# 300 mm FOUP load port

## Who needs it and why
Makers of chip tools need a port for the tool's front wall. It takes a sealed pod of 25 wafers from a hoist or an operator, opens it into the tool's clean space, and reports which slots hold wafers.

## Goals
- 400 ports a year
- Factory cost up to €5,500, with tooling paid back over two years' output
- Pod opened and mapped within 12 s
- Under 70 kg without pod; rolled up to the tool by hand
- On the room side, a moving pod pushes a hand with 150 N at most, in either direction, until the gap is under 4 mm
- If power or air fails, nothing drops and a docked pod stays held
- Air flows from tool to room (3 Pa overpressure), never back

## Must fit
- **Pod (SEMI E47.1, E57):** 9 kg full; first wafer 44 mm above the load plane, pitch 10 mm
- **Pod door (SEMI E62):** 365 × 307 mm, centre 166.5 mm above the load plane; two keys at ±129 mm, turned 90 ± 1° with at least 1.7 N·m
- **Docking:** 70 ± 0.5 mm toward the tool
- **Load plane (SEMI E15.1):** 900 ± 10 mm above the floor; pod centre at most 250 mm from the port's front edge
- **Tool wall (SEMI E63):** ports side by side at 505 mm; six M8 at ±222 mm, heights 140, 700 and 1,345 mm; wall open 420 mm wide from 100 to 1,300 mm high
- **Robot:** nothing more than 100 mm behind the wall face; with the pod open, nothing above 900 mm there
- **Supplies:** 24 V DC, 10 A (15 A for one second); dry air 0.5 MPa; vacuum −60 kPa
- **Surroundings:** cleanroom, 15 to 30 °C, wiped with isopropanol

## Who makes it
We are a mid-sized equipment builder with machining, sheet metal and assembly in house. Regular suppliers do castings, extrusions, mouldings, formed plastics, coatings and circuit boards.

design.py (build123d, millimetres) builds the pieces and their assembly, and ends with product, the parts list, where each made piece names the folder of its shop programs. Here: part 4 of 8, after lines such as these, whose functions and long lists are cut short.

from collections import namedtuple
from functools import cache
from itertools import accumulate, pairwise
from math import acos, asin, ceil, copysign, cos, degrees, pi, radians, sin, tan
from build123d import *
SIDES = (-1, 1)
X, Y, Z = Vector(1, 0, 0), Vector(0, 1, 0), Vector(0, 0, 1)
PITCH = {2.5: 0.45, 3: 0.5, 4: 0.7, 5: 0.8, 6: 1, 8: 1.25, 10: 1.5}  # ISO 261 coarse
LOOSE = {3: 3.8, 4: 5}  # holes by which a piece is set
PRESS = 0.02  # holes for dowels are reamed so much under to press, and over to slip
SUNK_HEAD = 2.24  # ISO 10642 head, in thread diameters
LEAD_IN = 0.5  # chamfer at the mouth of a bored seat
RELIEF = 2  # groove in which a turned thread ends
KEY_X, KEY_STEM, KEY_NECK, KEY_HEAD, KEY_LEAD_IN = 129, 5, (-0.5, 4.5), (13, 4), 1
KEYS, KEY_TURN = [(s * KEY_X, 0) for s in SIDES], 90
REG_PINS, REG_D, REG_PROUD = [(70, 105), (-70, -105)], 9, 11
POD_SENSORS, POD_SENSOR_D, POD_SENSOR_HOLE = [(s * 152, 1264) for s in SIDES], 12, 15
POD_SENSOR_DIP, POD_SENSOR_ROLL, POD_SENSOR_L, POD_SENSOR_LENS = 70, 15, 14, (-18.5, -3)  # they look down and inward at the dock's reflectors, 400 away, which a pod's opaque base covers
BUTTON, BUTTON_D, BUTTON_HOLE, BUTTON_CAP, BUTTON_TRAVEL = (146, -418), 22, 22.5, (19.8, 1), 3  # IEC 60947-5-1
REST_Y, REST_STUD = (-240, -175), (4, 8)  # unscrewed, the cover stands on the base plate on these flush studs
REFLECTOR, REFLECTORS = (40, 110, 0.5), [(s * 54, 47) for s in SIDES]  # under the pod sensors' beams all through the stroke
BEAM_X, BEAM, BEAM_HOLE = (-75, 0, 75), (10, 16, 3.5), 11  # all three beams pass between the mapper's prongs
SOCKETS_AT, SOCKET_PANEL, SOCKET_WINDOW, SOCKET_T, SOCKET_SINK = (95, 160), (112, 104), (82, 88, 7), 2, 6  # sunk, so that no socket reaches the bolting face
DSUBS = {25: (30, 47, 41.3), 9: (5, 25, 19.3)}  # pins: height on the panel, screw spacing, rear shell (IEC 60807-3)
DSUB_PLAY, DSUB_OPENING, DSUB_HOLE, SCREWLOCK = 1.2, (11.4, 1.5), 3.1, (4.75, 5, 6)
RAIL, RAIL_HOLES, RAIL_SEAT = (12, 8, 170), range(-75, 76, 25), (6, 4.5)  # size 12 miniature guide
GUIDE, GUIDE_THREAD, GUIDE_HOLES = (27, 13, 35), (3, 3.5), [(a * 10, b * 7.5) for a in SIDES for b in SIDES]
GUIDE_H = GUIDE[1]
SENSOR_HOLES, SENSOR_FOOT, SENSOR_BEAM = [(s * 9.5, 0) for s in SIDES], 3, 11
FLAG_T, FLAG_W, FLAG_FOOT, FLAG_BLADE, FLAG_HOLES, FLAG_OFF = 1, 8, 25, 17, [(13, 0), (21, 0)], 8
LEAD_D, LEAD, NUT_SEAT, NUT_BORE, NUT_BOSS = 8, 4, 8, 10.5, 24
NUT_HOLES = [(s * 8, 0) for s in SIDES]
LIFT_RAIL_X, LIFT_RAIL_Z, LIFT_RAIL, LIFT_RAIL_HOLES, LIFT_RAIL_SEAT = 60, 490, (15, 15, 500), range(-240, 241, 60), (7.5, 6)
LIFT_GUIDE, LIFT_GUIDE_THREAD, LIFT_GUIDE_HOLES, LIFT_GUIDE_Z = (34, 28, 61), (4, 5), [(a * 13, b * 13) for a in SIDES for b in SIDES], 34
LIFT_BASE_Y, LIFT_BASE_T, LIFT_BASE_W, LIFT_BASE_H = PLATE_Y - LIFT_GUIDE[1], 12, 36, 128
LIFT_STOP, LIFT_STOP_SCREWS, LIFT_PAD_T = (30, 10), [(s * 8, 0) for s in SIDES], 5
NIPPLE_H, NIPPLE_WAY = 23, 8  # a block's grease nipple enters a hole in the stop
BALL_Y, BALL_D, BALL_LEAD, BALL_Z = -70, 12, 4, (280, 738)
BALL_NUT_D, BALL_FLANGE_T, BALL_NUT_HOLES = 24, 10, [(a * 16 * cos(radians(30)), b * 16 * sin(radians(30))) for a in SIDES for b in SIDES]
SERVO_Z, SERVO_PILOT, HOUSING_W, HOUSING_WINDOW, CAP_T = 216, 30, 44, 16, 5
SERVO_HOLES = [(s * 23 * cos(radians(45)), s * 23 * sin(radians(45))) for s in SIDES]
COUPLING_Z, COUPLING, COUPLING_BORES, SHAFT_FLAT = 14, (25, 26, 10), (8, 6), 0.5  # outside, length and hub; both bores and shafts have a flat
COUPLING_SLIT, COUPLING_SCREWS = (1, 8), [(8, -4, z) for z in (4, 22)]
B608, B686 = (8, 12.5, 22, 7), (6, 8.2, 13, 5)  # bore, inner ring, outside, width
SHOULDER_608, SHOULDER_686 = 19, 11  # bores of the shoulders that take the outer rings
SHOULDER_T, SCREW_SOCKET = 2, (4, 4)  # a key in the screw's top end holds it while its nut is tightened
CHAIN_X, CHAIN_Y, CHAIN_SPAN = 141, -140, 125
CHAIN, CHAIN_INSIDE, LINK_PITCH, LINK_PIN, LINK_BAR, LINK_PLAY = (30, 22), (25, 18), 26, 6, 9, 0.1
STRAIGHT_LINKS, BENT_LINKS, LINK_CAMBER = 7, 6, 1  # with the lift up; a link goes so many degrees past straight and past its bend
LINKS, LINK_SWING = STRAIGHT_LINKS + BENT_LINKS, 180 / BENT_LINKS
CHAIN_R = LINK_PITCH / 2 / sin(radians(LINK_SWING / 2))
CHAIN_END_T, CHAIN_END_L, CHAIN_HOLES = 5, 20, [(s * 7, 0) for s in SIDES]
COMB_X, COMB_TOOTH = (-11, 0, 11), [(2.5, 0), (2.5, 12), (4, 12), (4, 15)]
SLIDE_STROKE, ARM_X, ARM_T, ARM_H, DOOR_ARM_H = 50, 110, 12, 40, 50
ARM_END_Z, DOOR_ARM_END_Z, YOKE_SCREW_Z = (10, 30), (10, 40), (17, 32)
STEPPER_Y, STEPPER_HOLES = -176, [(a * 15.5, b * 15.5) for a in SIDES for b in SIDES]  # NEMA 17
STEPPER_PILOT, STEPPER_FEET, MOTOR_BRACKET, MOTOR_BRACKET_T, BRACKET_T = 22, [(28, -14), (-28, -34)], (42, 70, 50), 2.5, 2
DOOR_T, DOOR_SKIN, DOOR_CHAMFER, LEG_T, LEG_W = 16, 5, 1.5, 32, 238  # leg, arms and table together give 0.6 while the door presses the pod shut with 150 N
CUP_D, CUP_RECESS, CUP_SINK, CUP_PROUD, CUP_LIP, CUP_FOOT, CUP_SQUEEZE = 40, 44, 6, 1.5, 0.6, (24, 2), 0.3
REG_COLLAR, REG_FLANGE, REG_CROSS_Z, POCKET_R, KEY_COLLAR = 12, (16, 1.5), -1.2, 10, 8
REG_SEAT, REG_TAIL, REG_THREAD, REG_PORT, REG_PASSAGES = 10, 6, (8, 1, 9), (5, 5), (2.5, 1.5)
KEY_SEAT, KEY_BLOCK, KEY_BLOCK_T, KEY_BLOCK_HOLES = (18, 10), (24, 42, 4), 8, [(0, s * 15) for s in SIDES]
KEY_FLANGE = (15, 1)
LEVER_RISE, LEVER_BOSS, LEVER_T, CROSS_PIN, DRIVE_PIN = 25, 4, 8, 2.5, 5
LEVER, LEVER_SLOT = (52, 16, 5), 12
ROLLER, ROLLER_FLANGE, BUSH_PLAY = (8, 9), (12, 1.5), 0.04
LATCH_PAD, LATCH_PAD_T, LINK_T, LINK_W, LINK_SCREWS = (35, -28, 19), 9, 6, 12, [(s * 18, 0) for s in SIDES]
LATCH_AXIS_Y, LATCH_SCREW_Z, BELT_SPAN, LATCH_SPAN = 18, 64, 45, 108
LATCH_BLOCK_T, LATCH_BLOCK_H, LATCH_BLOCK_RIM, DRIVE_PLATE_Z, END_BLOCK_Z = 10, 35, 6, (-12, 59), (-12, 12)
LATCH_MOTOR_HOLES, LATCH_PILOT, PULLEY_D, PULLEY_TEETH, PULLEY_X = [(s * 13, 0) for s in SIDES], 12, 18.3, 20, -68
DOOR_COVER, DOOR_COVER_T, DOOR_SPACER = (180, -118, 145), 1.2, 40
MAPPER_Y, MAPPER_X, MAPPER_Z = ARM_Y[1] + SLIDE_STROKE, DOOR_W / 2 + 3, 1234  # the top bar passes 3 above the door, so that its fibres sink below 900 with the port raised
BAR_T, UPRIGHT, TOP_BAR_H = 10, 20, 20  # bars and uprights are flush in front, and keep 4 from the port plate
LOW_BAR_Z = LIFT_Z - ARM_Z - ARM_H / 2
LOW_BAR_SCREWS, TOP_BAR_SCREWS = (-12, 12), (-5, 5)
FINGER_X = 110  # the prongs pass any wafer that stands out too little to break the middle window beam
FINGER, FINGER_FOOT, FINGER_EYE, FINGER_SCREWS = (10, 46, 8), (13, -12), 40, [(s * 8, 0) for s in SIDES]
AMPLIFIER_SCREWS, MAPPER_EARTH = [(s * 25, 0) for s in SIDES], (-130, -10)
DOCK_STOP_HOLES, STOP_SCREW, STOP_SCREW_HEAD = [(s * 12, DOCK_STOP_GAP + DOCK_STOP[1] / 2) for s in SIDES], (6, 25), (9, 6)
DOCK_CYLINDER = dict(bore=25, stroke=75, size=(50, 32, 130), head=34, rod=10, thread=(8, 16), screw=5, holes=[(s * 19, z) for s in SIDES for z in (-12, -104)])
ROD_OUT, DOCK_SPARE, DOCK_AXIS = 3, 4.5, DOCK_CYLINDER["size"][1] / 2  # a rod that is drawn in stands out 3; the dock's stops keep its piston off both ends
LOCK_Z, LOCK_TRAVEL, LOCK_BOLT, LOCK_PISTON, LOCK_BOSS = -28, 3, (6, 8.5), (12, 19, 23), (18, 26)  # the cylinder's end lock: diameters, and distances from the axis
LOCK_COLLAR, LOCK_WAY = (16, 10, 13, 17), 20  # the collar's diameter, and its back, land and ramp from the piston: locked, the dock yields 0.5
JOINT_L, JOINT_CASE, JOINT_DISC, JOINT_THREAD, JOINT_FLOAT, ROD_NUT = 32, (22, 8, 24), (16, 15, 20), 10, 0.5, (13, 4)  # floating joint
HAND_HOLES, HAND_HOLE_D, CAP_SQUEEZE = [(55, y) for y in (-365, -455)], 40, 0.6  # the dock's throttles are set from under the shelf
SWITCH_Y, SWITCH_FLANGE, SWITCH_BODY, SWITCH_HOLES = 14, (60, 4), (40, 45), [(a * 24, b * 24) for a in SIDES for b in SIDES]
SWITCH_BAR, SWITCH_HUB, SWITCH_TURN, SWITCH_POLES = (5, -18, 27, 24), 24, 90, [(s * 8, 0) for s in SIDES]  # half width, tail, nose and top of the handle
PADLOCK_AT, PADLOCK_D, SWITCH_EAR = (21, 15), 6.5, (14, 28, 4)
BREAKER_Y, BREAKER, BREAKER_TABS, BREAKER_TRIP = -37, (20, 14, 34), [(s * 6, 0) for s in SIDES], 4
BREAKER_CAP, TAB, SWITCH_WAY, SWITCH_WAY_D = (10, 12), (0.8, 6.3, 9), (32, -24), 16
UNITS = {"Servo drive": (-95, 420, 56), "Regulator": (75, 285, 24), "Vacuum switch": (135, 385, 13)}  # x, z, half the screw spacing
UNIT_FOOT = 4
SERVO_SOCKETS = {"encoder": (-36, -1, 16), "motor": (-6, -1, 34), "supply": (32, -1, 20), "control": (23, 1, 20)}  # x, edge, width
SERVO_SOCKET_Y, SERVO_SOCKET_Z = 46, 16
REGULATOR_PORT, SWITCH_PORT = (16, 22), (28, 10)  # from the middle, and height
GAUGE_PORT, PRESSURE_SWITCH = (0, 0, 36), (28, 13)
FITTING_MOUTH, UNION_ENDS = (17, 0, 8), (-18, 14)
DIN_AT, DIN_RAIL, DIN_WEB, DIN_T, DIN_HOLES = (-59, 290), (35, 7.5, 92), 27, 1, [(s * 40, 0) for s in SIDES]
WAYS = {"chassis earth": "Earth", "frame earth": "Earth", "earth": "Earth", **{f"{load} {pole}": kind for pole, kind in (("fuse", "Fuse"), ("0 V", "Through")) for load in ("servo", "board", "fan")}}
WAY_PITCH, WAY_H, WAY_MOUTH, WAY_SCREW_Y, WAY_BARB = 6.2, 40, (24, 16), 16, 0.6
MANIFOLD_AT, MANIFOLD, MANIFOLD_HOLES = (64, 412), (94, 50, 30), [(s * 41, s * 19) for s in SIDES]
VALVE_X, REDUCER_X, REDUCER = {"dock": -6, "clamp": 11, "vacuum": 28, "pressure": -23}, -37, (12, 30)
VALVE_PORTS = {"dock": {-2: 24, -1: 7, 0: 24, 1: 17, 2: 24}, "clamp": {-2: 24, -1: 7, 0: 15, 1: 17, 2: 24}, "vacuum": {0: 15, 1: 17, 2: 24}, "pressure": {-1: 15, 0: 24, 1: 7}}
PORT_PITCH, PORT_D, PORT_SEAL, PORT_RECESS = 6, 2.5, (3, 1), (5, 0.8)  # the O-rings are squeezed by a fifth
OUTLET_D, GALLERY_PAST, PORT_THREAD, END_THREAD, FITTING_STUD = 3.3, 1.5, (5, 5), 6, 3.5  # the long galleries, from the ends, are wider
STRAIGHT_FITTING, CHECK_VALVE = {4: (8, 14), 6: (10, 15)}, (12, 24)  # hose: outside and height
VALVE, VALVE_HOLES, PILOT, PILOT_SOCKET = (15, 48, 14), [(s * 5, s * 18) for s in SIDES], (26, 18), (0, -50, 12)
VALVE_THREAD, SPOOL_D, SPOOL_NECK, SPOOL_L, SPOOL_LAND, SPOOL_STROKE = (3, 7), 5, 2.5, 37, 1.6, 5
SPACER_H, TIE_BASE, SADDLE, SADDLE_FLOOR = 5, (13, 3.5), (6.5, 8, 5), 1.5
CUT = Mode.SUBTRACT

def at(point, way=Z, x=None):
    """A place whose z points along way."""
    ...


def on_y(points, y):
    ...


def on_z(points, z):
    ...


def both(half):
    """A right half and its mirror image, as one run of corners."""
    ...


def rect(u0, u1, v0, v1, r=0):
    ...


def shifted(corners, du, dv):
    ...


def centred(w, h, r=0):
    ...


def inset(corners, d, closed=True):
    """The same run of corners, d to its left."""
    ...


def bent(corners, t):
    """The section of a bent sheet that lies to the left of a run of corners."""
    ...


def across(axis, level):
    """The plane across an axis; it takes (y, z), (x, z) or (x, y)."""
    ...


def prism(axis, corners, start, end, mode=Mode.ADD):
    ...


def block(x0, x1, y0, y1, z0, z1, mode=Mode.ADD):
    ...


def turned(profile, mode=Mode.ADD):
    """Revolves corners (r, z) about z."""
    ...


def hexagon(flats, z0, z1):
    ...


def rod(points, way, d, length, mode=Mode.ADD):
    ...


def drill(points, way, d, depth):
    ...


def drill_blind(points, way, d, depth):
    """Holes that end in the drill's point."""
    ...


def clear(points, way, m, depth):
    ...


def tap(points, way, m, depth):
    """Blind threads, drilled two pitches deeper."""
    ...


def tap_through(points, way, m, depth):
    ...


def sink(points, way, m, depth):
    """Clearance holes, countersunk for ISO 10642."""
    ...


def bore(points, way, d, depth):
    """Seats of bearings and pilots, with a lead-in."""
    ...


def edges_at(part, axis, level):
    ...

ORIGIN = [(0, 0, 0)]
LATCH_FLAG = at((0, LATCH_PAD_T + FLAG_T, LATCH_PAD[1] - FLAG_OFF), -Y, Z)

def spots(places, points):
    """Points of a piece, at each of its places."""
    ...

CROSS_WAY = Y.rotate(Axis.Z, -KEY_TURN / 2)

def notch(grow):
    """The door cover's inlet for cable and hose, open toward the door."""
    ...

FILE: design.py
@cache
def make_latch_key():
    """T key of SEMI E62; z points at the pod, from the door's face."""
    collar, pin, (across_head, thick) = DOOR_T - KEY_SEAT[1], DOOR_T + KEY_BLOCK_T + LEVER_BOSS + LEVER_T / 2, KEY_HEAD
    r, end, (root, neck) = B686[0] / 2 - 0.005, -pin - B686[0], KEY_NECK
    tip = neck + thick
    with BuildPart() as key:
        turned([(0, end), (r - LEAD_IN, end), (r, end + LEAD_IN), (r, -collar), (KEY_COLLAR / 2, -collar), (KEY_COLLAR / 2, root), (KEY_STEM / 2, root), (KEY_STEM / 2, neck),
                (across_head / 2, neck), (across_head / 2, tip - KEY_LEAD_IN), (across_head / 2 - KEY_LEAD_IN, tip), (0, tip)])
        flat = [(KEY_STEM / 2, neck), (across_head, neck), (across_head, tip), (KEY_STEM / 2 - KEY_LEAD_IN, tip), (KEY_STEM / 2, tip - KEY_LEAD_IN)]
        for s in SIDES:
            prism(Y, [(s * x, z) for x, z in flat], -across_head, across_head, CUT)
        drill([CROSS_WAY * -KEY_COLLAR / 2 - Z * pin], CROSS_WAY, CROSS_PIN, KEY_COLLAR)
    return key.part


@cache
def make_key_block():
    """One bore takes both flanged bearings."""
    (d, seat), (flange, flange_t) = KEY_SEAT, KEY_FLANGE
    length = seat - flange_t
    with BuildPart() as housing:
        rod(ORIGIN, -Z, d - 0.03, length)
        chamfer(edges_at(housing, Z, -length), LEAD_IN)
        prism(Z, centred(*KEY_BLOCK), 0, KEY_BLOCK_T)
        bore([(0, 0, -length)], Z, B686[2], length + KEY_BLOCK_T)
        drill([(0, 0, KEY_BLOCK_T)], -Z, flange + 1, flange_t)
        sink(on_z(KEY_BLOCK_HOLES, KEY_BLOCK_T), -Z, 4, KEY_BLOCK_T)
    return housing.part


@cache
def make_key_lever():
    (length, w, r), reach = LEVER, LEVER_RISE / cos(radians(KEY_TURN / 2))
    with BuildPart() as lever:
        with BuildSketch(across(Z, LEVER_BOSS)):
            with Locations(((length - w) / 2, 0)):
                RectangleRounded(length, w, r)
            with Locations(((LEVER_RISE + reach) / 2, 0)):
                SlotCenterToCenter(LEVER_SLOT, ROLLER[0] + 0.1, mode=CUT)
        extrude(amount=LEVER_T)
        rod(ORIGIN, Z, KEY_COLLAR, LEVER_BOSS)
        drill(ORIGIN, Z, B686[0], LEVER_BOSS + LEVER_T)
        drill([(0, -w / 2, LEVER_BOSS + LEVER_T / 2)], Y, CROSS_PIN - PRESS, w)
    return lever.part


@cache
def make_link_rod():
    with BuildPart() as link:
        prism(Y, centred(2 * KEY_X + LEVER[1], LINK_W), 0, LINK_T)
        drill(on_y(KEYS, 0), Y, DRIVE_PIN - PRESS, LINK_T)
        clear(on_y(LINK_SCREWS, 0), Y, 4, LINK_T)
    return link.part


LATCH_GUIDES = [at((x, -GUIDE_H, 0), Y, Z) for x, z in LINK_SCREWS]
LATCH_NUT = at((-NUT_SEAT / 2, LATCH_AXIS_Y - GUIDE_H, LATCH_SCREW_Z - LEVER_RISE), X)


@cache
def make_latch_carriage():
    (half, low, high), t, nut = LATCH_PAD, LATCH_PAD_T, LATCH_NUT.position
    with BuildPart() as carriage:
        prism(Y, both([(half, low, 2), (half, high, 2), (NUT_SEAT / 2, high, 6.5), (NUT_SEAT / 2, nut.Z)]), 0, t)
        prism(X, shifted(centred(NUT_BOSS, NUT_BOSS), nut.Y, nut.Z), -NUT_SEAT / 2, NUT_SEAT / 2)
        drill([nut], X, NUT_BORE, NUT_SEAT)
        clear(spots([LATCH_NUT], NUT_HOLES), X, 3, NUT_SEAT)
        clear(spots(LATCH_GUIDES, on_z(GUIDE_HOLES, GUIDE_H)), Y, 3, t)
        tap_through(on_y(LINK_SCREWS, 0), Y, 4, t)
        tap_through(spots([LATCH_FLAG], on_z(FLAG_HOLES, FLAG_T)), -Y, 3, t)
    return carriage.part


def screw_bearer(heights):
    """Carries one end of the latch screw; z runs from its inner face away from the carriage, x away from the door."""
    prism(Z, rect(-LATCH_AXIS_Y, LATCH_BLOCK_H - LATCH_AXIS_Y, min(heights) - LATCH_BLOCK_RIM, max(heights) + LATCH_BLOCK_RIM), 0, LATCH_BLOCK_T)
    drill(ORIGIN, Z, SHOULDER_686, LATCH_BLOCK_T)
    bore(ORIGIN, Z, *B686[2:])
    clear([(-LATCH_AXIS_Y, y, LATCH_BLOCK_T / 2) for y in heights], X, 4, LATCH_BLOCK_H)


@cache
def make_latch_drive_plate():
    with BuildPart() as plate:
        screw_bearer([-z for z in DRIVE_PLATE_Z])
        drill([(0, -BELT_SPAN, 0)], Z, LATCH_PILOT + 0.8, LATCH_BLOCK_T)  # the play tensions the belt
        drill(on_z(shifted(LATCH_MOTOR_HOLES, 0, -BELT_SPAN), 0), Z, LOOSE[3], LATCH_BLOCK_T)
    return plate.part


@cache
def make_latch_end_block():
    with BuildPart() as end:
        screw_bearer(END_BLOCK_Z)
    return end.part


@cache
def make_registration_pin():
    """Pin of SEMI E62; hollow, it draws the cup's vacuum. z points at the pod, from the door's face."""
    (m, pitch, length), (passage, cross) = REG_THREAD, REG_PASSAGES
    r, end, flange, fit, root = REG_D / 2, -DOOR_T - REG_TAIL, CUP_FOOT[1] - CUP_SINK, REG_SEAT / 2 - 0.01, m / 2 - 0.7 * pitch
    seat, collar, rim, face = end + length, REG_COLLAR / 2, REG_FLANGE[0] / 2, flange + REG_FLANGE[1]
    with BuildPart() as pin:
        turned([(0, end), (root, end), (m / 2, end + 0.7 * pitch), (m / 2, seat - RELIEF), (root, seat - RELIEF), (root, seat), (fit - 0.4, seat), (fit, seat + 0.4), (fit, -CUP_SINK),
                (collar, -CUP_SINK), (collar, flange), (rim, flange), (rim, face), (r, face), (r, REG_PROUD, 3), (0, REG_PROUD)])
        tap([(0, 0, end)], Z, *REG_PORT)
        drill([(0, 0, end)], Z, passage, -end)
        drill([(-r, 0, REG_CROSS_Z)], X, cross, REG_D)
    return pin.part


@cache
def make_vacuum_cup():
    """The pin's collar stretches it, and its flange squeezes the foot."""
    r, bore_r, foot, t, lip = CUP_D / 2, (REG_COLLAR - CUP_SQUEEZE) / 2, CUP_FOOT[0] / 2, CUP_FOOT[1] + CUP_SQUEEZE, CUP_SINK + CUP_PROUD
    with BuildPart() as cup:
        turned([(bore_r, 0), (foot, 0), (r, lip - 1), (r, lip), (r - CUP_LIP, lip), (foot - 0.5, t), (bore_r, t)])
    return cup.part


# ======== Mapper
@cache
def make_mapper_low_bar():
    with BuildPart() as bar:
        prism(Y, centred(2 * MAPPER_X, ARM_H), 0, BAR_T)
        clear([(s * ARM_X, 0, z - ARM_H / 2) for s in SIDES for z in ARM_END_Z], Y, 6, BAR_T)
        for s in SIDES:
            tap([(s * MAPPER_X, BAR_T / 2, z) for z in LOW_BAR_SCREWS], X * -s, 4, 12)
        tap_through(on_y(AMPLIFIER_SCREWS, 0), Y, 3, BAR_T)
        tap_through(on_y([MAPPER_EARTH], 0), Y, 4, BAR_T)
    return bar.part


@cache
def make_mapper_top_bar():
    with BuildPart() as bar:
        prism(Y, centred(2 * MAPPER_X, TOP_BAR_H), 0, BAR_T)
        for s in SIDES:
            tap([(s * MAPPER_X, BAR_T / 2, z) for z in TOP_BAR_SCREWS], X * -s, 4, 12)
        clear(on_y(both(shifted(FINGER_SCREWS, FINGER_X, 0)), 0), Y, 3, BAR_T)
    return bar.part


UPRIGHT_HOLES = [*LOW_BAR_SCREWS, *[MAPPER_Z - LOW_BAR_Z + z for z in TOP_BAR_SCREWS]]


@cache
def make_mapper_upright():
    with BuildPart() as upright:
        block(-BAR_T / 2, BAR_T / 2, 0, UPRIGHT, -ARM_H / 2, MAPPER_Z - LOW_BAR_Z + TOP_BAR_H / 2 + 2)
        clear([(BAR_T / 2, BAR_T / 2, z) for z in UPRIGHT_HOLES], -X, 4, BAR_T)
    return upright.part


@cache
def make_mapper_prong():
    (w, length, t), (half, y) = FINGER, FINGER_FOOT
    with BuildPart() as finger:
        prism(Z, both([(w / 2, -length, 2), (w / 2, y, 5), (half, y, 2), (half, 0)]), -t / 2, t / 2)
        tap_through([(-w / 2, -FINGER_EYE, 0)], X, 3, w)
        tap(on_y(FINGER_SCREWS, 0), -Y, 3, 7.5)
    return finger.part


# ======== Valve manifold
Gallery = namedtuple("Gallery", "mouth way m d depth")


def under(valve, port):
    """Where a valve's port meets its gallery."""
    return Vector(VALVE_X[valve], port * PORT_PITCH, VALVE_PORTS[valve][port])


def gallery(meets, way, d=None):
    """A drilling from a side of the block, to just past the place where it meets another."""
    reach = abs(Vector(MANIFOLD).dot(way)) / 2 + meets.dot(way)
    m = END_THREAD if way.X else PORT_THREAD[0]
    return Gallery(meets - way * reach, way, m, d or m - PITCH[m], reach + GALLERY_PAST)


OUTLETS = [("dock", 1), ("dock", -1), ("clamp", 1), ("clamp", -1), ("vacuum", 1)]
LINE_LEVEL = VALVE_PORTS["clamp"][0]
GALLERIES = {  # by what is screwed into their mouths; the cups are vented apart from the cylinders
    "Outlet fitting": [gallery(under(valve, port), -Y, OUTLET_D) for valve, port in OUTLETS],
    "Air elbow": [gallery(under("pressure", 1), -Y, OUTLET_D)],
    "Check valve": [gallery(Vector(VALVE_X["pressure"], 0, LINE_LEVEL), Y)],
    "Inlet fitting": [gallery(under("vacuum", 0), Y)],
    "Reducer": [gallery(Vector(REDUCER_X, 0, LINE_LEVEL), -Y)],
    "Blanking plug": [gallery(under(valve, 0), X) for valve in ("clamp", "dock")],
    "Silencer": [gallery(under("clamp", -2), X), gallery(under("clamp", 2), X), gallery(under("vacuum", 2), -X)]}
PAD_PORTS = [under(valve, port) for valve, ports in VALVE_PORTS.items() for port in ports]


@cache
def make_manifold():
    (length, width, top), thread_l = MANIFOLD, PORT_THREAD[1]
    with BuildPart() as manifold:
        prism(Z, centred(length, width, 1), 0, top)
        clear(on_z(MANIFOLD_HOLES, top), -Z, 4, top)
        tap([p for x in VALVE_X.values() for p in on_z(shifted(VALVE_HOLES, x, 0), top)], -Z, *VALVE_THREAD)
        for mouth, way, m, d, depth in sum(GALLERIES.values(), []):
            drill_blind([mouth], way, d, depth)
            drill_blind([mouth], way, m - PITCH[m], thread_l + 2 * PITCH[m])
            tap_through([mouth], way, m, thread_l)
        for x, y, level in PAD_PORTS:
            drill_blind([(x, y, top)], -Z, PORT_D, top - level)
        drill([(x, y, top) for x, y, level in PAD_PORTS], -Z, *PORT_RECESS)
    return manifold.part


# ======== Standard parts
@cache
def ring(bore, outside, height):
    with BuildPart() as tube:
        turned(rect(bore / 2, outside / 2, 0, height))
    return tube.part


HEADS = {  # across, high, key
    "ISO4762": {3: (5.5, 3, 2.5), 4: (7, 4, 3), 5: (8.5, 5, 4), 6: (10, 6, 5)},
    "ISO7380": {3: (5.7, 1.65, 2), 4: (7.6, 2.2, 2.5), 5: (9.5, 2.75, 3)},
    "ISO10642": {m: (SUNK_HEAD * m, 0, key) for m, key in ((3, 2), (4, 2.5), (5, 3), (6, 4))},
    "ISO7045": {4: (8, 3.1, 0)},
    "ISO4026": {3: (3, 0, 1.5)},
}


@cache
def screw(standard, m, length):
    d, h, key = HEADS[standard][m]
    r = m / 2
    head = {"ISO4762": [(r, 0), (d / 2, 0), (d / 2, 0.9 * h), (0.45 * d, h)], "ISO10642": [(r, r - d / 2), (d / 2, 0)], "ISO4026": [(r, 0)]}.get(
        standard, [(r, 0), (d / 2, 0), (d / 2, 0.3 * h), (0.42 * d, 0.7 * h), (0.27 * d, h)])
    with BuildPart() as bolt:
        turned([(0, -length), (0.78 * r, -length), (r, 0.24 * r - length), *head, (0, h)])
        with BuildSketch(across(Z, h)):
            if key:
                RegularPolygon(key / 2, 6, major_radius=False)
            else:
                Rectangle(0.5 * d, 0.12 * d)
                Rectangle(0.12 * d, 0.5 * d)
        extrude(amount=-0.45 * m, mode=CUT)
    return bolt.part


@cache
def nut(m, flats, height):
    with BuildPart() as piece:
        hexagon(flats, 0, height)
        drill(ORIGIN, Z, m, height)
    return piece.part


@cache
def dowel(d, length):
    with BuildPart() as pin:
        rod(ORIGIN, Z, d, length)
        chamfer(pin.edges().filter_by(GeomType.CIRCLE), d / 10)
    return pin.part


def inner_ring(size):
    return ring(size[0], size[1], size[3])


def outer_ring(size):
    return ring(size[1] + 0.1, size[2], size[3])


@cache
def flanged_ring(size, rim):
    (bore_d, inner, outside, w), (flange, t) = size, rim
    with BuildPart() as piece:
        turned([(inner / 2 + 0.05, 0), (outside / 2, 0), (outside / 2, w - t), (flange / 2, w - t), (flange / 2, w), (inner / 2 + 0.05, w)])
    return piece.part


@cache
def roller(pin, size, rim):
    """A flanged bush; its flange runs between the two pieces that it joins."""
    (d, length), (flange, t), r = size, rim, (pin + BUSH_PLAY) / 2
    with BuildPart() as bush:
        turned([(r, 0), (flange / 2, 0), (flange / 2, t), (d / 2, t), (d / 2, length), (r, length)])
    return bush.part


@cache
def make_stop_screw():
    """From its urethane face; a key in its tail sets it."""
    (m, length), (d, h) = STOP_SCREW, STOP_SCREW_HEAD
    with BuildPart() as bolt:
        turned([(0, 0), (d / 2, 0, 1), (d / 2, h), (m / 2, h), (m / 2, h + length), (0, h + length)])
        with BuildSketch(across(Z, h + length)):
            RegularPolygon(1.5, 6, major_radius=False)
        extrude(amount=-3, mode=CUT)
    return bolt.part


@cache
def make_hole_cap():
    r = (HAND_HOLE_D + CAP_SQUEEZE) / 2
    with BuildPart() as cap:
        turned([(0, 1.5), (r + 2, 1.5, 1), (r + 2, 0), (r, 0), (r, -7), (r - 1, -8), (r - 1.5, -8), (r - 1.5, 0), (0, 0)])
    return cap.part


@cache
def o_ring(bore, cord):
    with BuildPart() as seal:
        Torus((bore + cord) / 2, cord / 2)
    return seal.part


@cache
def make_lift_pad():
    with BuildPart() as pad:
        prism(Z, centred(LIFT_STOP[0], LIFT_BASE_T, 1), 0, LIFT_PAD_T)
    return pad.part

@cache
def make_screwlock():
    """Takes the 4-40 UNC jack screw of a D-sub plug."""
    flats, height, stud = SCREWLOCK
    with BuildPart() as post:
        hexagon(flats, 0, height)
        rod(ORIGIN, -Z, 3, stud)
        drill([(0, 0, height)], -Z, 2.8, height - 1)
    return post.part


@cache
def make_clinch_nut():
    with BuildPart() as piece:
        turned([(2, -0.9), (2.7, -0.9), (2.7, 0), (3.95, 0), (3.95, 2), (2, 2)])
    return piece.part


@cache
def make_rest_stud():
    with BuildPart() as stud:
        rod(ORIGIN, Z, *REST_STUD)
        chamfer(edges_at(stud, Z, REST_STUD[1]), LEAD_IN)
    return stud.part


@cache
def make_circlip():
    with BuildPart() as clip:
        add(ring(6, 12, 0.7))
        prism(Z, [(0, -2.6), (7, -2.8), (7, 2.8), (0, 2.6)], 0, 0.7, CUT)
    return clip.part


@cache
def grommet(hole, sheet):
    r = hole / 2
    with BuildPart() as piece:
        turned([(r - 3, -2.5), (r - 0.5, -2.5), (r + 1, 0), (r, 0), (r, sheet), (r + 2.5, sheet), (r + 2.5, sheet + 2, 1), (r - 3, sheet + 2)])
    return piece.part


@cache
def make_shoulder_screw():
    with BuildPart() as bolt:
        turned([(0, -9), (2.5, -9), (2.5, 0), (2.98, 0), (2.98, 6), (5, 6), (5, 10.5), (0, 10.5)])
        with BuildSketch(across(Z, 10.5)):
            RegularPolygon(1.5, 6, major_radius=False)
        extrude(amount=-2.5, mode=CUT)
    return bolt.part


@cache
def hex_spacer(length):
    with BuildPart() as spacer:
        hexagon(7, 0, length)
        rod(ORIGIN, -Z, 4, 8)
        tap([(0, 0, length)], -Z, 4, 11)
    return spacer.part


@cache
def make_door_grommet():
    with BuildPart() as piece:
        prism(Z, notch(0), 0, DOOR_COVER_T)
        for z in (-1.5, DOOR_COVER_T):
            prism(Z, notch(2), z, z + 1.5)
        prism(Z, notch(-2), -1.5, DOOR_COVER_T + 1.5, CUT)
    return piece.part


@cache
def make_tie_base():
    """The bundle lies along x."""
    side, h = TIE_BASE
    with BuildPart() as base:
        prism(Z, centred(side, side, 1.5), 0, 1.3)
        block(-3.5, 3.5, -2.5, 2.5, 1.3, h)
        block(-1.7, 1.7, -2.5, 2.5, 1.3, h - 0.9, CUT)
    return base.part


@cache
def make_tie_saddle():
    """The bundle lies along x, on a bridge beside the screw."""
    reach, w, h = SADDLE
    with BuildPart() as saddle:
        prism(Z, rect(-w / 2, reach + 3, -w / 2, w / 2, 1.5), 0, SADDLE_FLOOR)
        block(reach - 3, reach + 3, -2.5, 2.5, SADDLE_FLOOR, h)
        block(reach - 2, reach + 2, -2.5, 2.5, h - 2.6, h - 1, CUT)
        clear(ORIGIN, Z, 3, SADDLE_FLOOR)
    return saddle.part


# ======== Bought units, by their outside
def rail_section(w, h):
    return both([(w / 2, 0), (w / 2, 0.5 * h), (0.42 * w, 0.6 * h), (0.42 * w, 0.7 * h), (w / 2, 0.8 * h), (w / 2, h)])


def rail(size, holes, m, counterbore):
    w, h, length = size
    with BuildPart() as bar:
        prism(Y, rail_section(w, h), -length / 2, length / 2)
        clear([(0, y, h) for y in holes], -Z, m, h)
        drill([(0, y, h) for y in holes], -Z, *counterbore)
    return bar.part


def guide(size, on, holes, m, depth):
    w, h, length = size
    with BuildPart() as carriage:
        block(-w / 2, w / 2, -0.33 * length, 0.33 * length, 0.35 * on[1], h)
        block(0.3 - w / 2, w / 2 - 0.3, -length / 2, length / 2, 0.35 * on[1], h - 0.5)  # end caps with wipers
        prism(Y, inset(rail_section(*on[:2]), -0.03), -length, length, CUT)
        drill(on_z(holes, h), -Z, m, depth)
    return carriage.part


@cache
def make_rail():
    return rail(RAIL, RAIL_HOLES, 3, RAIL_SEAT)


@cache
def make_guide_block():
    return guide(GUIDE, RAIL, GUIDE_HOLES, *GUIDE_THREAD)


@cache
def make_lift_rail():
    return rail(LIFT_RAIL, LIFT_RAIL_HOLES, 4, LIFT_RAIL_SEAT)


@cache
def make_lift_block():
    length = LIFT_GUIDE[2]
    with BuildPart() as runner:
        add(guide(LIFT_GUIDE, LIFT_RAIL, LIFT_GUIDE_HOLES, *LIFT_GUIDE_THREAD))
        rod([(0, length / 2, NIPPLE_H)], Y, 3, 4)  # grease nipple
        with Locations((0, length / 2 + 4, NIPPLE_H)):
            Sphere(2.25)
    return runner.part


def cylinder(spec):
    """Free-mount air cylinder; z from its front face along the rod."""
    w, h, length = spec["size"]
    with BuildPart() as body:
        prism(Z, centred(w, h, 2), -length, 0)
        drill([(0, 0, -spec["head"])], -Z, spec["bore"], spec["stroke"] + 10)
        drill(ORIGIN, -Z, spec["rod"] + 0.06, spec["head"])
        clear(on_y(spec["holes"], -h / 2), Y, spec["screw"], h)
        drill(ports(spec), -X, 5, 5)
        for way, (x, y, z) in zip((-Z, Z), ports(spec)):  # to both sides of the piston
            r = spec["bore"] / 2 - 2
            drill([(x, y, z)], -X, 2.5, x - r + 1.5)
            drill([(r, y, z)], way, 2, 8)
    return body.part


def ports(spec):
    return [(spec["size"][0] / 2, 0, z) for z in (7 - spec["head"], 6 - spec["size"][2])]


def piston(spec):
    inside = spec["head"] + spec["stroke"]
    with BuildPart() as ram:
        rod([(0, 0, -inside)], -Z, spec["bore"] - 0.06, 10)
        rod([(0, 0, ROD_OUT)], -Z, spec["rod"], ROD_OUT + inside)
        rod([(0, 0, ROD_OUT)], Z, *spec["thread"])
    return ram.part


@cache
def make_dock_cylinder():
    """Its end lock stands in a boss on the underside."""
    d, inner, outer = LOCK_PISTON
    with BuildPart() as body:
        add(cylinder(DOCK_CYLINDER))
        rod([(0, DOCK_AXIS, LOCK_Z)], Y, LOCK_BOSS[0], LOCK_BOSS[1] - DOCK_AXIS)
        drill([(0, 0, -DOCK_CYLINDER["head"])], Z, LOCK_COLLAR[0] + 0.5, LOCK_COLLAR[3] + 1)
        drill([(0, 0, LOCK_Z)], Y, LOCK_BOLT[0] + 0.06, inner)
        drill([(0, outer, LOCK_Z)], -Y, d + 0.06, outer - inner + LOCK_TRAVEL)
        clear([(0, outer, LOCK_Z)], Y, 3, LOCK_BOSS[1] - outer)  # for the release screw
    return body.part


@cache
def make_dock_piston_rod():
    (d, back, land, ramp), face = LOCK_COLLAR, -DOCK_CYLINDER["head"] - DOCK_CYLINDER["stroke"]
    with BuildPart() as ram:
        add(piston(DOCK_CYLINDER))
        turned(shifted([(0, back), (d / 2, back), (d / 2, land), (DOCK_CYLINDER["rod"] / 2, ramp), (0, ramp)], 0, face))
    return ram.part


@cache
def make_dock_lock_bolt():
    (d, tip), (head, inner, outer) = LOCK_BOLT, LOCK_PISTON
    with BuildPart() as bolt:
        turned([(0, tip), (d / 2, tip, 0.5), (d / 2, inner), (head / 2, inner), (head / 2, outer), (0, outer)])
        tap([(0, 0, outer)], -Z, 3, 5)
    return bolt.part


@cache
def make_joint_case():
    """Screws onto the piston rod; the stud's disc floats in it."""
    (d, low, top), (disc, floor, roof), m = JOINT_CASE, JOINT_DISC, DOCK_CYLINDER["thread"][0]
    with BuildPart() as case:
        hexagon(ROD_NUT[0], 0, low)
        turned([(0, low), (d / 2, low, 1), (d / 2, top, 1), (0, top)])
        drill(ORIGIN, Z, m, JOINT_THREAD + 2)
        drill([(0, 0, floor)], Z, disc + 2 * JOINT_FLOAT, roof - floor)
        drill([(0, 0, roof)], Z, m + 2 * JOINT_FLOAT, top - roof)
    return case.part


@cache
def make_joint_stud():
    (disc, floor, roof), m = JOINT_DISC, DOCK_CYLINDER["thread"][0]
    with BuildPart() as stud:
        rod([(0, 0, floor)], Z, disc, roof - floor)
        rod([(0, 0, roof)], Z, m, JOINT_L + JOINT_THREAD - roof)
        hexagon(ROD_NUT[0], JOINT_L - 5, JOINT_L)
    return stud.part


def elbow(height, ways=(X,)):
    """M5 push-in fitting for 4 mm hose, which leaves along x."""
    reach, _, level = FITTING_MOUTH
    with BuildPart() as fitting:
        rod(ORIGIN, -Z, PORT_THREAD[0], FITTING_STUD)
        hexagon(8, 0, 3)
        rod([(0, 0, 3)], Z, 9, 10)
        rod([(0, 0, 13)], Z, 6, height - 13)
        for way in ways:
            rod([Z * level], way, 8, reach)
            drill([Z * level + way * reach], -way, 4, 11)
            drill([Z * level], way, 2.4, 7)
        drill([(0, 0, -FITTING_STUD)], Z, 2.8, FITTING_STUD + 10)
    return fitting.part


@cache
def make_throttle():
    return elbow(22)


@cache
def make_elbow():
    return elbow(14)


@cache
def make_vacuum_tee():
    return elbow(14, (X, -X))


def motor_room(shaft, d, length):
    drill([(0, 0, 5)], -Z, shaft + 0.06, length + 19)
    drill([(0, 0, -7.95)], -Z, d + 0.4, length + 0.1)


@cache
def rotor(shaft, out, d, length):
    with BuildPart() as piece:
        rod([(0, 0, out)], -Z, shaft, out + length + 13)
        rod([(0, 0, -8)], -Z, d, length)
    return piece.part


@cache
def make_servo():
    with BuildPart() as case:
        prism(Z, centred(40, 40, 3), -5, 0)
        prism(Z, centred(40, 40, 5), -88, -5)
        rod([(0, 0, -88)], -Z, 38, 24)  # encoder
        rod(ORIGIN, Z, SERVO_PILOT - 0.02, 2.5)
        block(-8, 8, -28, -18, -84, -62)  # power, brake and encoder leads
        drill(on_z(SERVO_HOLES, -5), -Z, 9, 110)
        clear(on_z(SERVO_HOLES, 0), -Z, 4, 5)
        motor_room(8, 20, 45)
    return case.part


def shaft_flat(d, z0, z1, mode=CUT):
    """The flat of a shaft, on its -x side."""
    block(-d / 2, SHAFT_FLAT - d / 2, -d / 2, d / 2, z0, z1, mode)


@cache
def make_servo_shaft():
    with BuildPart() as shaft:
        add(rotor(COUPLING_BORES[0], 25, 20, 45))
        shaft_flat(COUPLING_BORES[0], 9, 25)
    return shaft.part


@cache
def make_stepper():
    with BuildPart() as case:
        prism(Z, both([(17, -21), (21, -17), (21, 17), (17, 21)]), -38, 0)
        prism(Z, centred(34, 38, 8), -48, -38)  # encoder
        rod(ORIGIN, Z, STEPPER_PILOT, 2)
        drill(on_z(STEPPER_HOLES, 0), -Z, 3, 5)
        motor_room(LEAD_D, 26, 22)
    return case.part


@cache
def make_latch_motor():
    with BuildPart() as case:
        turned([(0, 2), (LATCH_PILOT / 2, 2), (LATCH_PILOT / 2, 0), (16, 0), (16, -22), (15.5, -22), (15.5, -68), (14, -68), (14, -80), (0, -80)])
        drill(on_z(LATCH_MOTOR_HOLES, 0), -Z, 3, 7)
        motor_room(6, 20, 48)
    return case.part


@cache
def make_lead_nut():
    with BuildPart() as piece:
        turned([(LEAD_D / 2 + 0.05, -4), (11, -4), (11, 0), (5.1, 0), (5.1, NUT_SEAT), (LEAD_D / 2 + 0.05, NUT_SEAT)])
        tap_through(on_z(NUT_HOLES, 0), -Z, 3, 4)
    return piece.part


@cache
def make_latch_screw():
    with BuildPart() as shaft:
        rod([(0, 0, -LATCH_SPAN / 2)], Z, LEAD_D, LATCH_SPAN)
        rod([(0, 0, PULLEY_X - 15)], Z, B686[0], LATCH_SPAN / 2 + 6 + 15 - PULLEY_X)
    return shaft.part


@cache
def make_pulley():
    r = PULLEY_D / 2
    with BuildPart() as pulley:
        turned([(3, 0), (7, 0), (7, 6), (11.5, 6), (11.5, 7), (r, 7), (r, 14), (11.5, 14), (11.5, 15), (3, 15)])
        drill([(X * (r - 0.3)).rotate(Axis.Z, k * 360 / PULLEY_TEETH + 9) + Z * 7 for k in range(PULLEY_TEETH)], Z, 1.8, 7)  # the gaps between its teeth
        tap_through([(0, 0, 3)], X, 3, 8)
    return pulley.part


@cache
def make_belt():
    with BuildPart() as belt:
        with BuildSketch():
            SlotCenterToCenter(BELT_SPAN, PULLEY_D + 2.4, rotation=90)
            SlotCenterToCenter(BELT_SPAN, PULLEY_D, rotation=90, mode=CUT)
        extrude(amount=3, both=True)
    return belt.part


@cache
def make_ball_screw():
    top = BALL_Z[1] - BALL_Z[0]
    with BuildPart() as shaft:
        turned([(0, -35), (3, -35), (3, -23), (4, -23), (4, 0), (BALL_D / 2, 0), (BALL_D / 2, top), (4, top), (4, top + 7), (3, top + 7), (3, top + 7.75), (4, top + 7.75), (4, top + 10), (0, top + 10)])
        with BuildSketch(across(Z, top + 10)):
            RegularPolygon(SCREW_SOCKET[0] / 2, 6, major_radius=False)
        extrude(amount=-SCREW_SOCKET[1], mode=CUT)
        shaft_flat(COUPLING_BORES[1], -35, -23)
    return shaft.part


@cache
def make_ball_nut():
    with BuildPart() as piece:
        turned([(BALL_D / 2 + 0.05, -21), (BALL_NUT_D / 2, -21), (BALL_NUT_D / 2, 0), (20, 0), (20, BALL_FLANGE_T), (BALL_D / 2 + 0.05, BALL_FLANGE_T)])
        for s in SIDES:
            block(-20, 20, s * 15, s * 21, 0, BALL_FLANGE_T, CUT)
        clear(on_z(BALL_NUT_HOLES, 0), Z, 4, BALL_FLANGE_T)
    return piece.part


@cache
def make_bearing_nut():
    with BuildPart() as piece:
        hexagon(11, 2, 8)
        rod(ORIGIN, Z, 11, 2)
        drill(ORIGIN, Z, 8, 8)
    return piece.part


@cache
def make_coupling():
    """A screw draws each slit hub shut on its shaft; the flats would still drive if it came loose."""
    (d, length, hub), (slit, free) = COUPLING, COUPLING_SLIT
    r = d / 2
    with BuildPart() as coupling:
        turned([(0, 0), (r, 0), (r, hub), (r - 2, hub), (r - 2, length - hub), (r, length - hub), (r, length), (0, length)])
        for shaft, face, s in zip(COUPLING_BORES, (0, length), (1, -1)):
            drill([(0, 0, face)], Z * s, shaft, length / 2)
            shaft_flat(shaft, face, length / 2, Mode.ADD)
            block(0, r, -slit / 2, slit / 2, face, face + s * free, CUT)
            block(0, r, -r, r, face + s * free, face + s * (free + slit), CUT)
        drill(COUPLING_SCREWS, -Y, 6, r)
        clear([(x, 0, z) for x, y, z in COUPLING_SCREWS], -Y, 3, r)
        tap_through([(x, 0, z) for x, y, z in COUPLING_SCREWS], Y, 3, r)
    return coupling.part


def knuckle(z, s):
    """The end of a link that points s along z: pins on inner cheeks ahead, eyes in outer cheeks behind. The chain bends toward -y, as far as the cheeks let it."""
    (w, h), inner = CHAIN, CHAIN_INSIDE[0] / 2
    middle = (w / 2 + inner) / 2
    x0, x1 = (middle - LINK_PLAY / 2, w / 2) if s > 0 else (inner, middle + LINK_PLAY / 2)
    with BuildSketch() as sweep:
        with Locations(*[Location((0, z, 0), s * (90 + turn)) * Pos(LINK_PITCH / 2, 0) for turn in (-LINK_CAMBER, LINK_SWING + LINK_CAMBER)]):
            SlotCenterToCenter(LINK_PITCH, h + 2 * LINK_PLAY)
    for side in SIDES:
        extrude(across(X, side * x0) * sweep.sketch, amount=x1 - x0, dir=X * side, mode=CUT)
        if s > 0:
            rod([(side * x0, 0, z)], X * side, LINK_PIN, x1 - x0)
        else:
            drill([(side * x1, 0, z)], X * side, LINK_PIN + LINK_PLAY, w)


@cache
def make_chain_link():
    """From its eyes along z."""
    (w, h), (inner_w, inner_h) = CHAIN, CHAIN_INSIDE
    with BuildPart() as link:
        with BuildSketch(Plane.YZ):
            with Locations((0, LINK_PITCH / 2)):
                SlotCenterToCenter(LINK_PITCH, h, rotation=90)
        extrude(amount=w / 2, both=True)
        prism(Z, centred(inner_w, inner_h), -h, LINK_PITCH + h, CUT)
        for z in (-LINK_PITCH, LINK_PITCH + LINK_BAR):  # a bar stays on each side
            prism(Z, centred(inner_w, 2 * h), z - LINK_BAR / 2 - LINK_PITCH / 2, z - LINK_BAR / 2 + 1.5 * LINK_PITCH, CUT)
        knuckle(0, -1)
        knuckle(LINK_PITCH, 1)
    return link.part


def chain_connector(s):
    """A chain's end, from its knuckle: a plate between two cheeks, and the comb to which the cables are tied. Gives the mouths of its screw holes."""
    (w, h), seat = CHAIN, CHAIN_SPAN / 2 - CHAIN_R
    floor = seat - CHAIN_END_T
    prism(X, [(-h / 2, 0), (seat, 0), (seat, -s * CHAIN_END_L), (0, -s * CHAIN_END_L), (-h / 2, -s * CHAIN_END_L * 0.7)], -w / 2, w / 2)
    rod([(-w / 2, 0, 0)], X, h, w)
    block(-CHAIN_INSIDE[0] / 2, CHAIN_INSIDE[0] / 2, -h, floor, -h, h, CUT)
    block(-CHAIN_INSIDE[0] / 2, CHAIN_INSIDE[0] / 2, 0, h, 0, s * h, CUT)
    knuckle(0, s)
    for x in COMB_X:
        prism(Y, [(x + u, -s * (CHAIN_END_L + v)) for u, v in both(COMB_TOOTH)], floor, seat)
    return on_y(shifted(CHAIN_HOLES, 0, -s * CHAIN_END_L / 2), floor)


@cache
def make_chain_foot():
    with BuildPart() as foot:
        sink(chain_connector(1), Y, 4, CHAIN_END_T)
    return foot.part


@cache
def make_chain_end():
    with BuildPart() as end:
        tap_through(chain_connector(-1), Y, 4, CHAIN_END_T)
    return end.part


@cache
def make_slot_sensor():
    with BuildPart() as sensor:
        prism(Z, centred(26, 7, 2), 0, SENSOR_FOOT)
        block(-6.5, 6.5, -3.5, 3.5, 0, SENSOR_BEAM + 3)
        block(-2.5, 2.5, -3.5, 3.5, 4, SENSOR_BEAM + 3, CUT)
        clear(on_z(SENSOR_HOLES, 0), Z, 3, SENSOR_FOOT)
    return sensor.part


@cache
def make_beam_sensor():
    w, length, t = BEAM
    with BuildPart() as sensor:
        prism(Z, rect(-w / 2, w / 2, 0.5, length, 1), -t, 0)
        drill([(0, 0.5, -t / 2)], Y, 2, 0.4)
        sink([(0, BEAM_HOLE, 0)], -Z, 3, t)
    return sensor.part


@cache
def make_pod_sensor():
    r, length = POD_SENSOR_D / 2, POD_SENSOR_L
    with BuildPart() as sensor:
        turned([(0, -6), (3, -6), (3, 0), (r, 0), (r, length, 1.5), (4, length), (4, length - 0.5), (0, length - 0.5)])
    return sensor.part


@cache
def make_reflector():
    with BuildPart() as tape:
        prism(Z, centred(*REFLECTOR[:2]), 0, REFLECTOR[2])
    return tape.part


@cache
def make_fibre_head():
    with BuildPart() as head:
        rod(ORIGIN, -Z, 3, FINGER[0])
        hexagon(5.5, 0, 5)
    return head.part


@cache
def make_amplifier():
    with BuildPart() as amplifier:
        prism(Z, centred(70, 30, 2), 0, 10)
        clear(on_z(AMPLIFIER_SCREWS, 0), Z, 3, 10)
    return amplifier.part


def button_room(d, top, travel):
    """Takes a button's cap, stem and collar, which sink by the travel."""
    for size, start, length in ((d + 0.2, top, 4 + travel), (4.2, top, 14), (7.2, top - 14, 2 + travel)):
        drill([(0, 0, start)], -Z, size, length)


@cache
def button_cap(d):
    with BuildPart() as cap:
        turned([(0, -16), (3.5, -16), (3.5, -14), (2, -14), (2, -4), (d / 2, -4), (d / 2, 0, 0.5), (0, 0)])
    return cap.part


@cache
def make_button():
    r = BUTTON_D / 2
    with BuildPart() as button:
        turned([(0, -32), (r - 2, -32), (r - 2, -18), (r, -18), (r, 0), (r + 3, 0), (r + 3, 0.5), (r + 2, 1.5), (r - 1, 1.5), (r - 1, 1), (0, 1)])
        button_room(*BUTTON_CAP, BUTTON_TRAVEL)
    return button.part


@cache
def make_breaker():
    """Its button springs out when it trips, and is pushed in to reset it."""
    with BuildPart() as breaker:
        prism(Z, centred(*BREAKER[:2], 1.5), -BREAKER[2], -SOCKET_T)
        rod([(0, 0, -SOCKET_T)], Z, 12, 10)
        blades(on_z(BREAKER_TABS, -BREAKER[2]), TAB)
        button_room(BREAKER_CAP[0], BREAKER_CAP[1] + BREAKER_TRIP, BREAKER_TRIP)
    return breaker.part


@cache
def make_main_switch():
    """Off, its handle lies against the ear, and a padlock goes through both."""
    (side, t), (near, far, ear), (reach, level), half = SWITCH_FLANGE, SWITCH_EAR, PADLOCK_AT, SWITCH_BAR[0]
    with BuildPart() as case:
        prism(Z, centred(side, side, 5), 0, t)
        rod(ORIGIN, -Z, *SWITCH_BODY)
        prism(Y, [(-far, t), (-near, t), (-near, SWITCH_BAR[3] - 2, 4), (-far, SWITCH_BAR[3] - 2, 4)], -half - ear, -half)
        block(half, half + ear, near, far, t, 2 * t)
        drill([(-reach, -half, level)], -Y, PADLOCK_D, ear)
        turned([(0, t), (3.05, t), (3.05, -10), (5.1, -10), (5.1, -13.1), (0, -13.1)], CUT)
        clear(on_z(SWITCH_HOLES, 0), Z, 4, t)
        drill(on_z(SWITCH_POLES, -SWITCH_BODY[1]), Z, 4, 10)
    return case.part


@cache
def make_main_switch_handle():
    (half, tail, nose, top), (reach, level), low = SWITCH_BAR, PADLOCK_AT, SWITCH_FLANGE[1] + 0.5
    with BuildPart() as handle:
        prism(Z, rect(-half, half, tail, nose, 2), low, top)
        fillet(edges_at(handle, Z, top), 1.5)
        turned([(0, -13), (5, -13), (5, -10), (3, -10), (3, low), (SWITCH_HUB / 2, low), (SWITCH_HUB / 2, low + 4, 1), (0, low + 4)])
        drill([(-half, reach, level)], X, PADLOCK_D, 2 * half)
    return handle.part


@cache
def dsub(pins):
    y, spacing, shell = DSUBS[pins]
    with BuildPart() as socket:
        prism(Z, centred(spacing + 6, 12.5, 1), 0, 1)
        prism(Z, both([(shell / 2 - 3, -4, 2), (shell / 2 - 1.5, 4, 2)]), 1, 7)
        prism(Z, centred(shell, 10.7, 2), -9, 0)
        drill([(s * spacing / 2, 0, 0) for s in SIDES], Z, 3.2, 1)
        drill([((k - (pins - 1) / 2) * 1.385, 1.42 * (-1) ** k, 7) for k in range(pins)], -Z, 1.1, 4)
    return socket.part


@cache
def make_m12_socket():
    with BuildPart() as socket:
        hexagon(15, 0, 4)
        rod([(0, 0, -14)], Z, 12, 28)
        drill([(0, 0, 14)], -Z, 8.5, 8)
    return socket.part


@cache
def make_bulkhead_union():
    with BuildPart() as union:
        hexagon(15, 0, 4)
        turned(rect(0, 6, *UNION_ENDS))
        turned(rect(0, 2, *UNION_ENDS), CUT)
        for z, way in zip(UNION_ENDS, (Z, -Z)):
            drill([(0, 0, z)], way, 6, 13)
    return union.part


def unit_foot(name, height):
    half = UNITS[name][2]
    prism(Z, centred(2 * half + 10, height, 2), 0, UNIT_FOOT)
    clear([(s * half, 0, 0) for s in SIDES], Z, 4, UNIT_FOOT)


@cache
def make_servo_drive():
    with BuildPart() as drive:
        unit_foot("Servo drive", 76)
        prism(Z, centred(100, 76, 2), UNIT_FOOT, 28)
        with Locations((0, 0, 31)):
            with GridLocations(8, 0, 12, 1):
                Box(2, 70, 6)
        for x, s, w in SERVO_SOCKETS.values():
            block(x - w / 2, x + w / 2, s * 38, s * SERVO_SOCKET_Y, SERVO_SOCKET_Z - 8, SERVO_SOCKET_Z + 8)
    return drive.part


@cache
def valve_body(valve):
    """Sub-base spool valve, from the middle of its seat; its solenoids and their socket hang below."""
    (w, length, h), (pilot_l, pilot_h), reach = VALVE, PILOT, (SPOOL_L + SPOOL_STROKE) / 2
    with BuildPart() as body:
        prism(Z, centred(w, length, 1), 0, h)
        prism(Y, rect(-w / 2, w / 2, 0.5, pilot_h, 2), -length / 2 - pilot_l, -length / 2)
        rod([(0, -length / 2 - 5, pilot_h)], Z, 4, 1)  # manual override
        drill([(0, -reach, h / 2)], Y, SPOOL_D, 2 * reach)
        drill([(0, port * PORT_PITCH, 0) for port in VALVE_PORTS[valve]], Z, PORT_D, h / 2)
        clear(on_z(VALVE_HOLES, 0), Z, 3, h)
    return body.part


@cache
def spool(lands):
    """Its inner lands, so far from the middle, cross the outlets and join each to the supply or to its exhaust."""
    r, neck, end, land = SPOOL_D / 2 - 0.02, SPOOL_NECK / 2, SPOOL_L / 2, SPOOL_LAND / 2
    half = [(neck, lands - land), (r, lands - land), (r, lands + land), (neck, lands + land), (neck, end - 2 * land), (r, end - 2 * land), (r, end), (0, end)]
    with BuildPart() as piece:
        turned([*half, *[(c[0], -c[1]) for c in reversed(half)]])
    return piece.part


@cache
def straight_fitting(hose_d):
    """M5 push-in fitting; a hexagon key drives it from inside."""
    d, h = STRAIGHT_FITTING[hose_d]
    with BuildPart() as fitting:
        rod(ORIGIN, -Z, PORT_THREAD[0], FITTING_STUD)
        turned([(0, 0), (d / 2, 0), (d / 2, h - 2), (d / 2 - 1, h - 2), (d / 2 - 1, h - 1), (d / 2, h - 1), (d / 2, h), (0, h)])
        drill([(0, 0, h)], -Z, hose_d, h - 3)
        drill([(0, 0, h)], -Z, 2.8, h + FITTING_STUD)
    return fitting.part


@cache
def inline_valve(size, hose_d):
    """A regulator or a check valve in a push-in fitting, set and sealed by its maker."""
    (d, h), (nose, nose_h) = size, STRAIGHT_FITTING[hose_d]
    with BuildPart() as valve:
        rod(ORIGIN, -Z, PORT_THREAD[0], FITTING_STUD)
        hexagon(d, 0, 4)
        turned([(0, 4), (d / 2, 4), (d / 2, h - 6, 0.5), (nose / 2, h - 6), (nose / 2, h), (0, h)])
        drill([(0, 0, h)], -Z, hose_d, nose_h - 3)
        drill([(0, 0, h)], -Z, 2.8, h + FITTING_STUD)
    return valve.part


@cache
def make_blanking_plug():
    with BuildPart() as piece:
        rod(ORIGIN, -Z, END_THREAD, FITTING_STUD)
        rod(ORIGIN, Z, 8.5, 2)
        with BuildSketch(across(Z, 2)):
            RegularPolygon(1.5, 6, major_radius=False)
        extrude(amount=-2.5, mode=CUT)
    return piece.part


@cache
def make_silencer():
    with BuildPart() as silencer:
        rod(ORIGIN, -Z, END_THREAD, FITTING_STUD)
        hexagon(8, 0, 3)
        turned([(0, 3), (3.7, 3), (3.2, 10, 1), (0, 10)])
        drill([(0, 0, -FITTING_STUD)], Z, 2.8, 11.5)
    return silencer.part


@cache
def make_regulator():
    with BuildPart() as regulator:
        unit_foot("Regulator", 24)
        prism(Y, rect(-16, 16, UNIT_FOOT, GAUGE_PORT[2], 3), -14, 14)
        rod([(0, 14, 20)], Y, 24, 34)  # knob
        rod([(0, -14, 20)], -Y, 26, 46)  # filter bowl
        drill([GAUGE_PORT], -Z, *PORT_THREAD)
        drill([GAUGE_PORT], -Z, PORT_D, GAUGE_PORT[2] - REGULATOR_PORT[1])
        for s in SIDES:
            for d, depth in ((6, 12), (4, REGULATOR_PORT[0])):
                drill([(s * REGULATOR_PORT[0], 0, REGULATOR_PORT[1])], X * -s, d, depth)
    return regulator.part


@cache
def make_pressure_switch():
    """Sits in the regulator's gauge port, and shows the pressure."""
    side, h = PRESSURE_SWITCH
    with BuildPart() as switch:
        rod(ORIGIN, -Z, PORT_THREAD[0], FITTING_STUD)
        prism(Z, centred(side, side, 3), 0, h)
        block(-10, 10, -2, 9, h - 0.5, h, CUT)
        drill([(0, 0, -FITTING_STUD)], Z, 2.8, FITTING_STUD + 3)
    return switch.part


@cache
def make_vacuum_switch():
    """The vacuum line runs through it."""
    reach, level = SWITCH_PORT
    with BuildPart() as switch:
        unit_foot("Vacuum switch", 12)
        prism(Z, centred(16, 44, 2), 0, 26)
        block(-5, 5, -12, 12, 25.5, 26, CUT)
        rod([(0, -reach, level)], Y, 9, 2 * reach)
        drill([(0, -reach, level)], Y, 2.5, 2 * reach)
        for s in SIDES:
            drill([(0, s * reach, level)], Y * -s, 4, 10)
    return switch.part


WAY_X = {way: (k - (len(WAYS) - 1) / 2) * WAY_PITCH for k, way in enumerate(WAYS)}


@cache
def make_din_rail():
    (w, h, length), t = DIN_RAIL, DIN_T
    right = [(DIN_WEB / 2, 0, 1.8 * t), (DIN_WEB / 2, h - t, 0.8 * t), (w / 2, h - t, 0)]
    with BuildPart() as hat:
        prism(X, bent(both(right)[3:] + right, t), -length / 2, length / 2)
        clear(on_z(DIN_HOLES, 0), Z, 5, t)
    return hat.part


def rail_clip(side):
    """A slab that snaps over the rail's lips; side: the upper corners of its right half."""
    lip, top = DIN_RAIL[0] / 2, DIN_RAIL[1]
    under, toe = top - DIN_T, top - 3.5
    foot = [(lip - 0.8, top), (lip - 0.8, top + 5), (lip, top + 5), (lip, under), (lip - WAY_BARB, under), (lip + 0.4, toe), (lip + 1.2, toe), (lip + 1.2, top + 5), (side[0][0], top + 5)]
    prism(X, both(foot + side), -WAY_PITCH / 2, WAY_PITCH / 2)
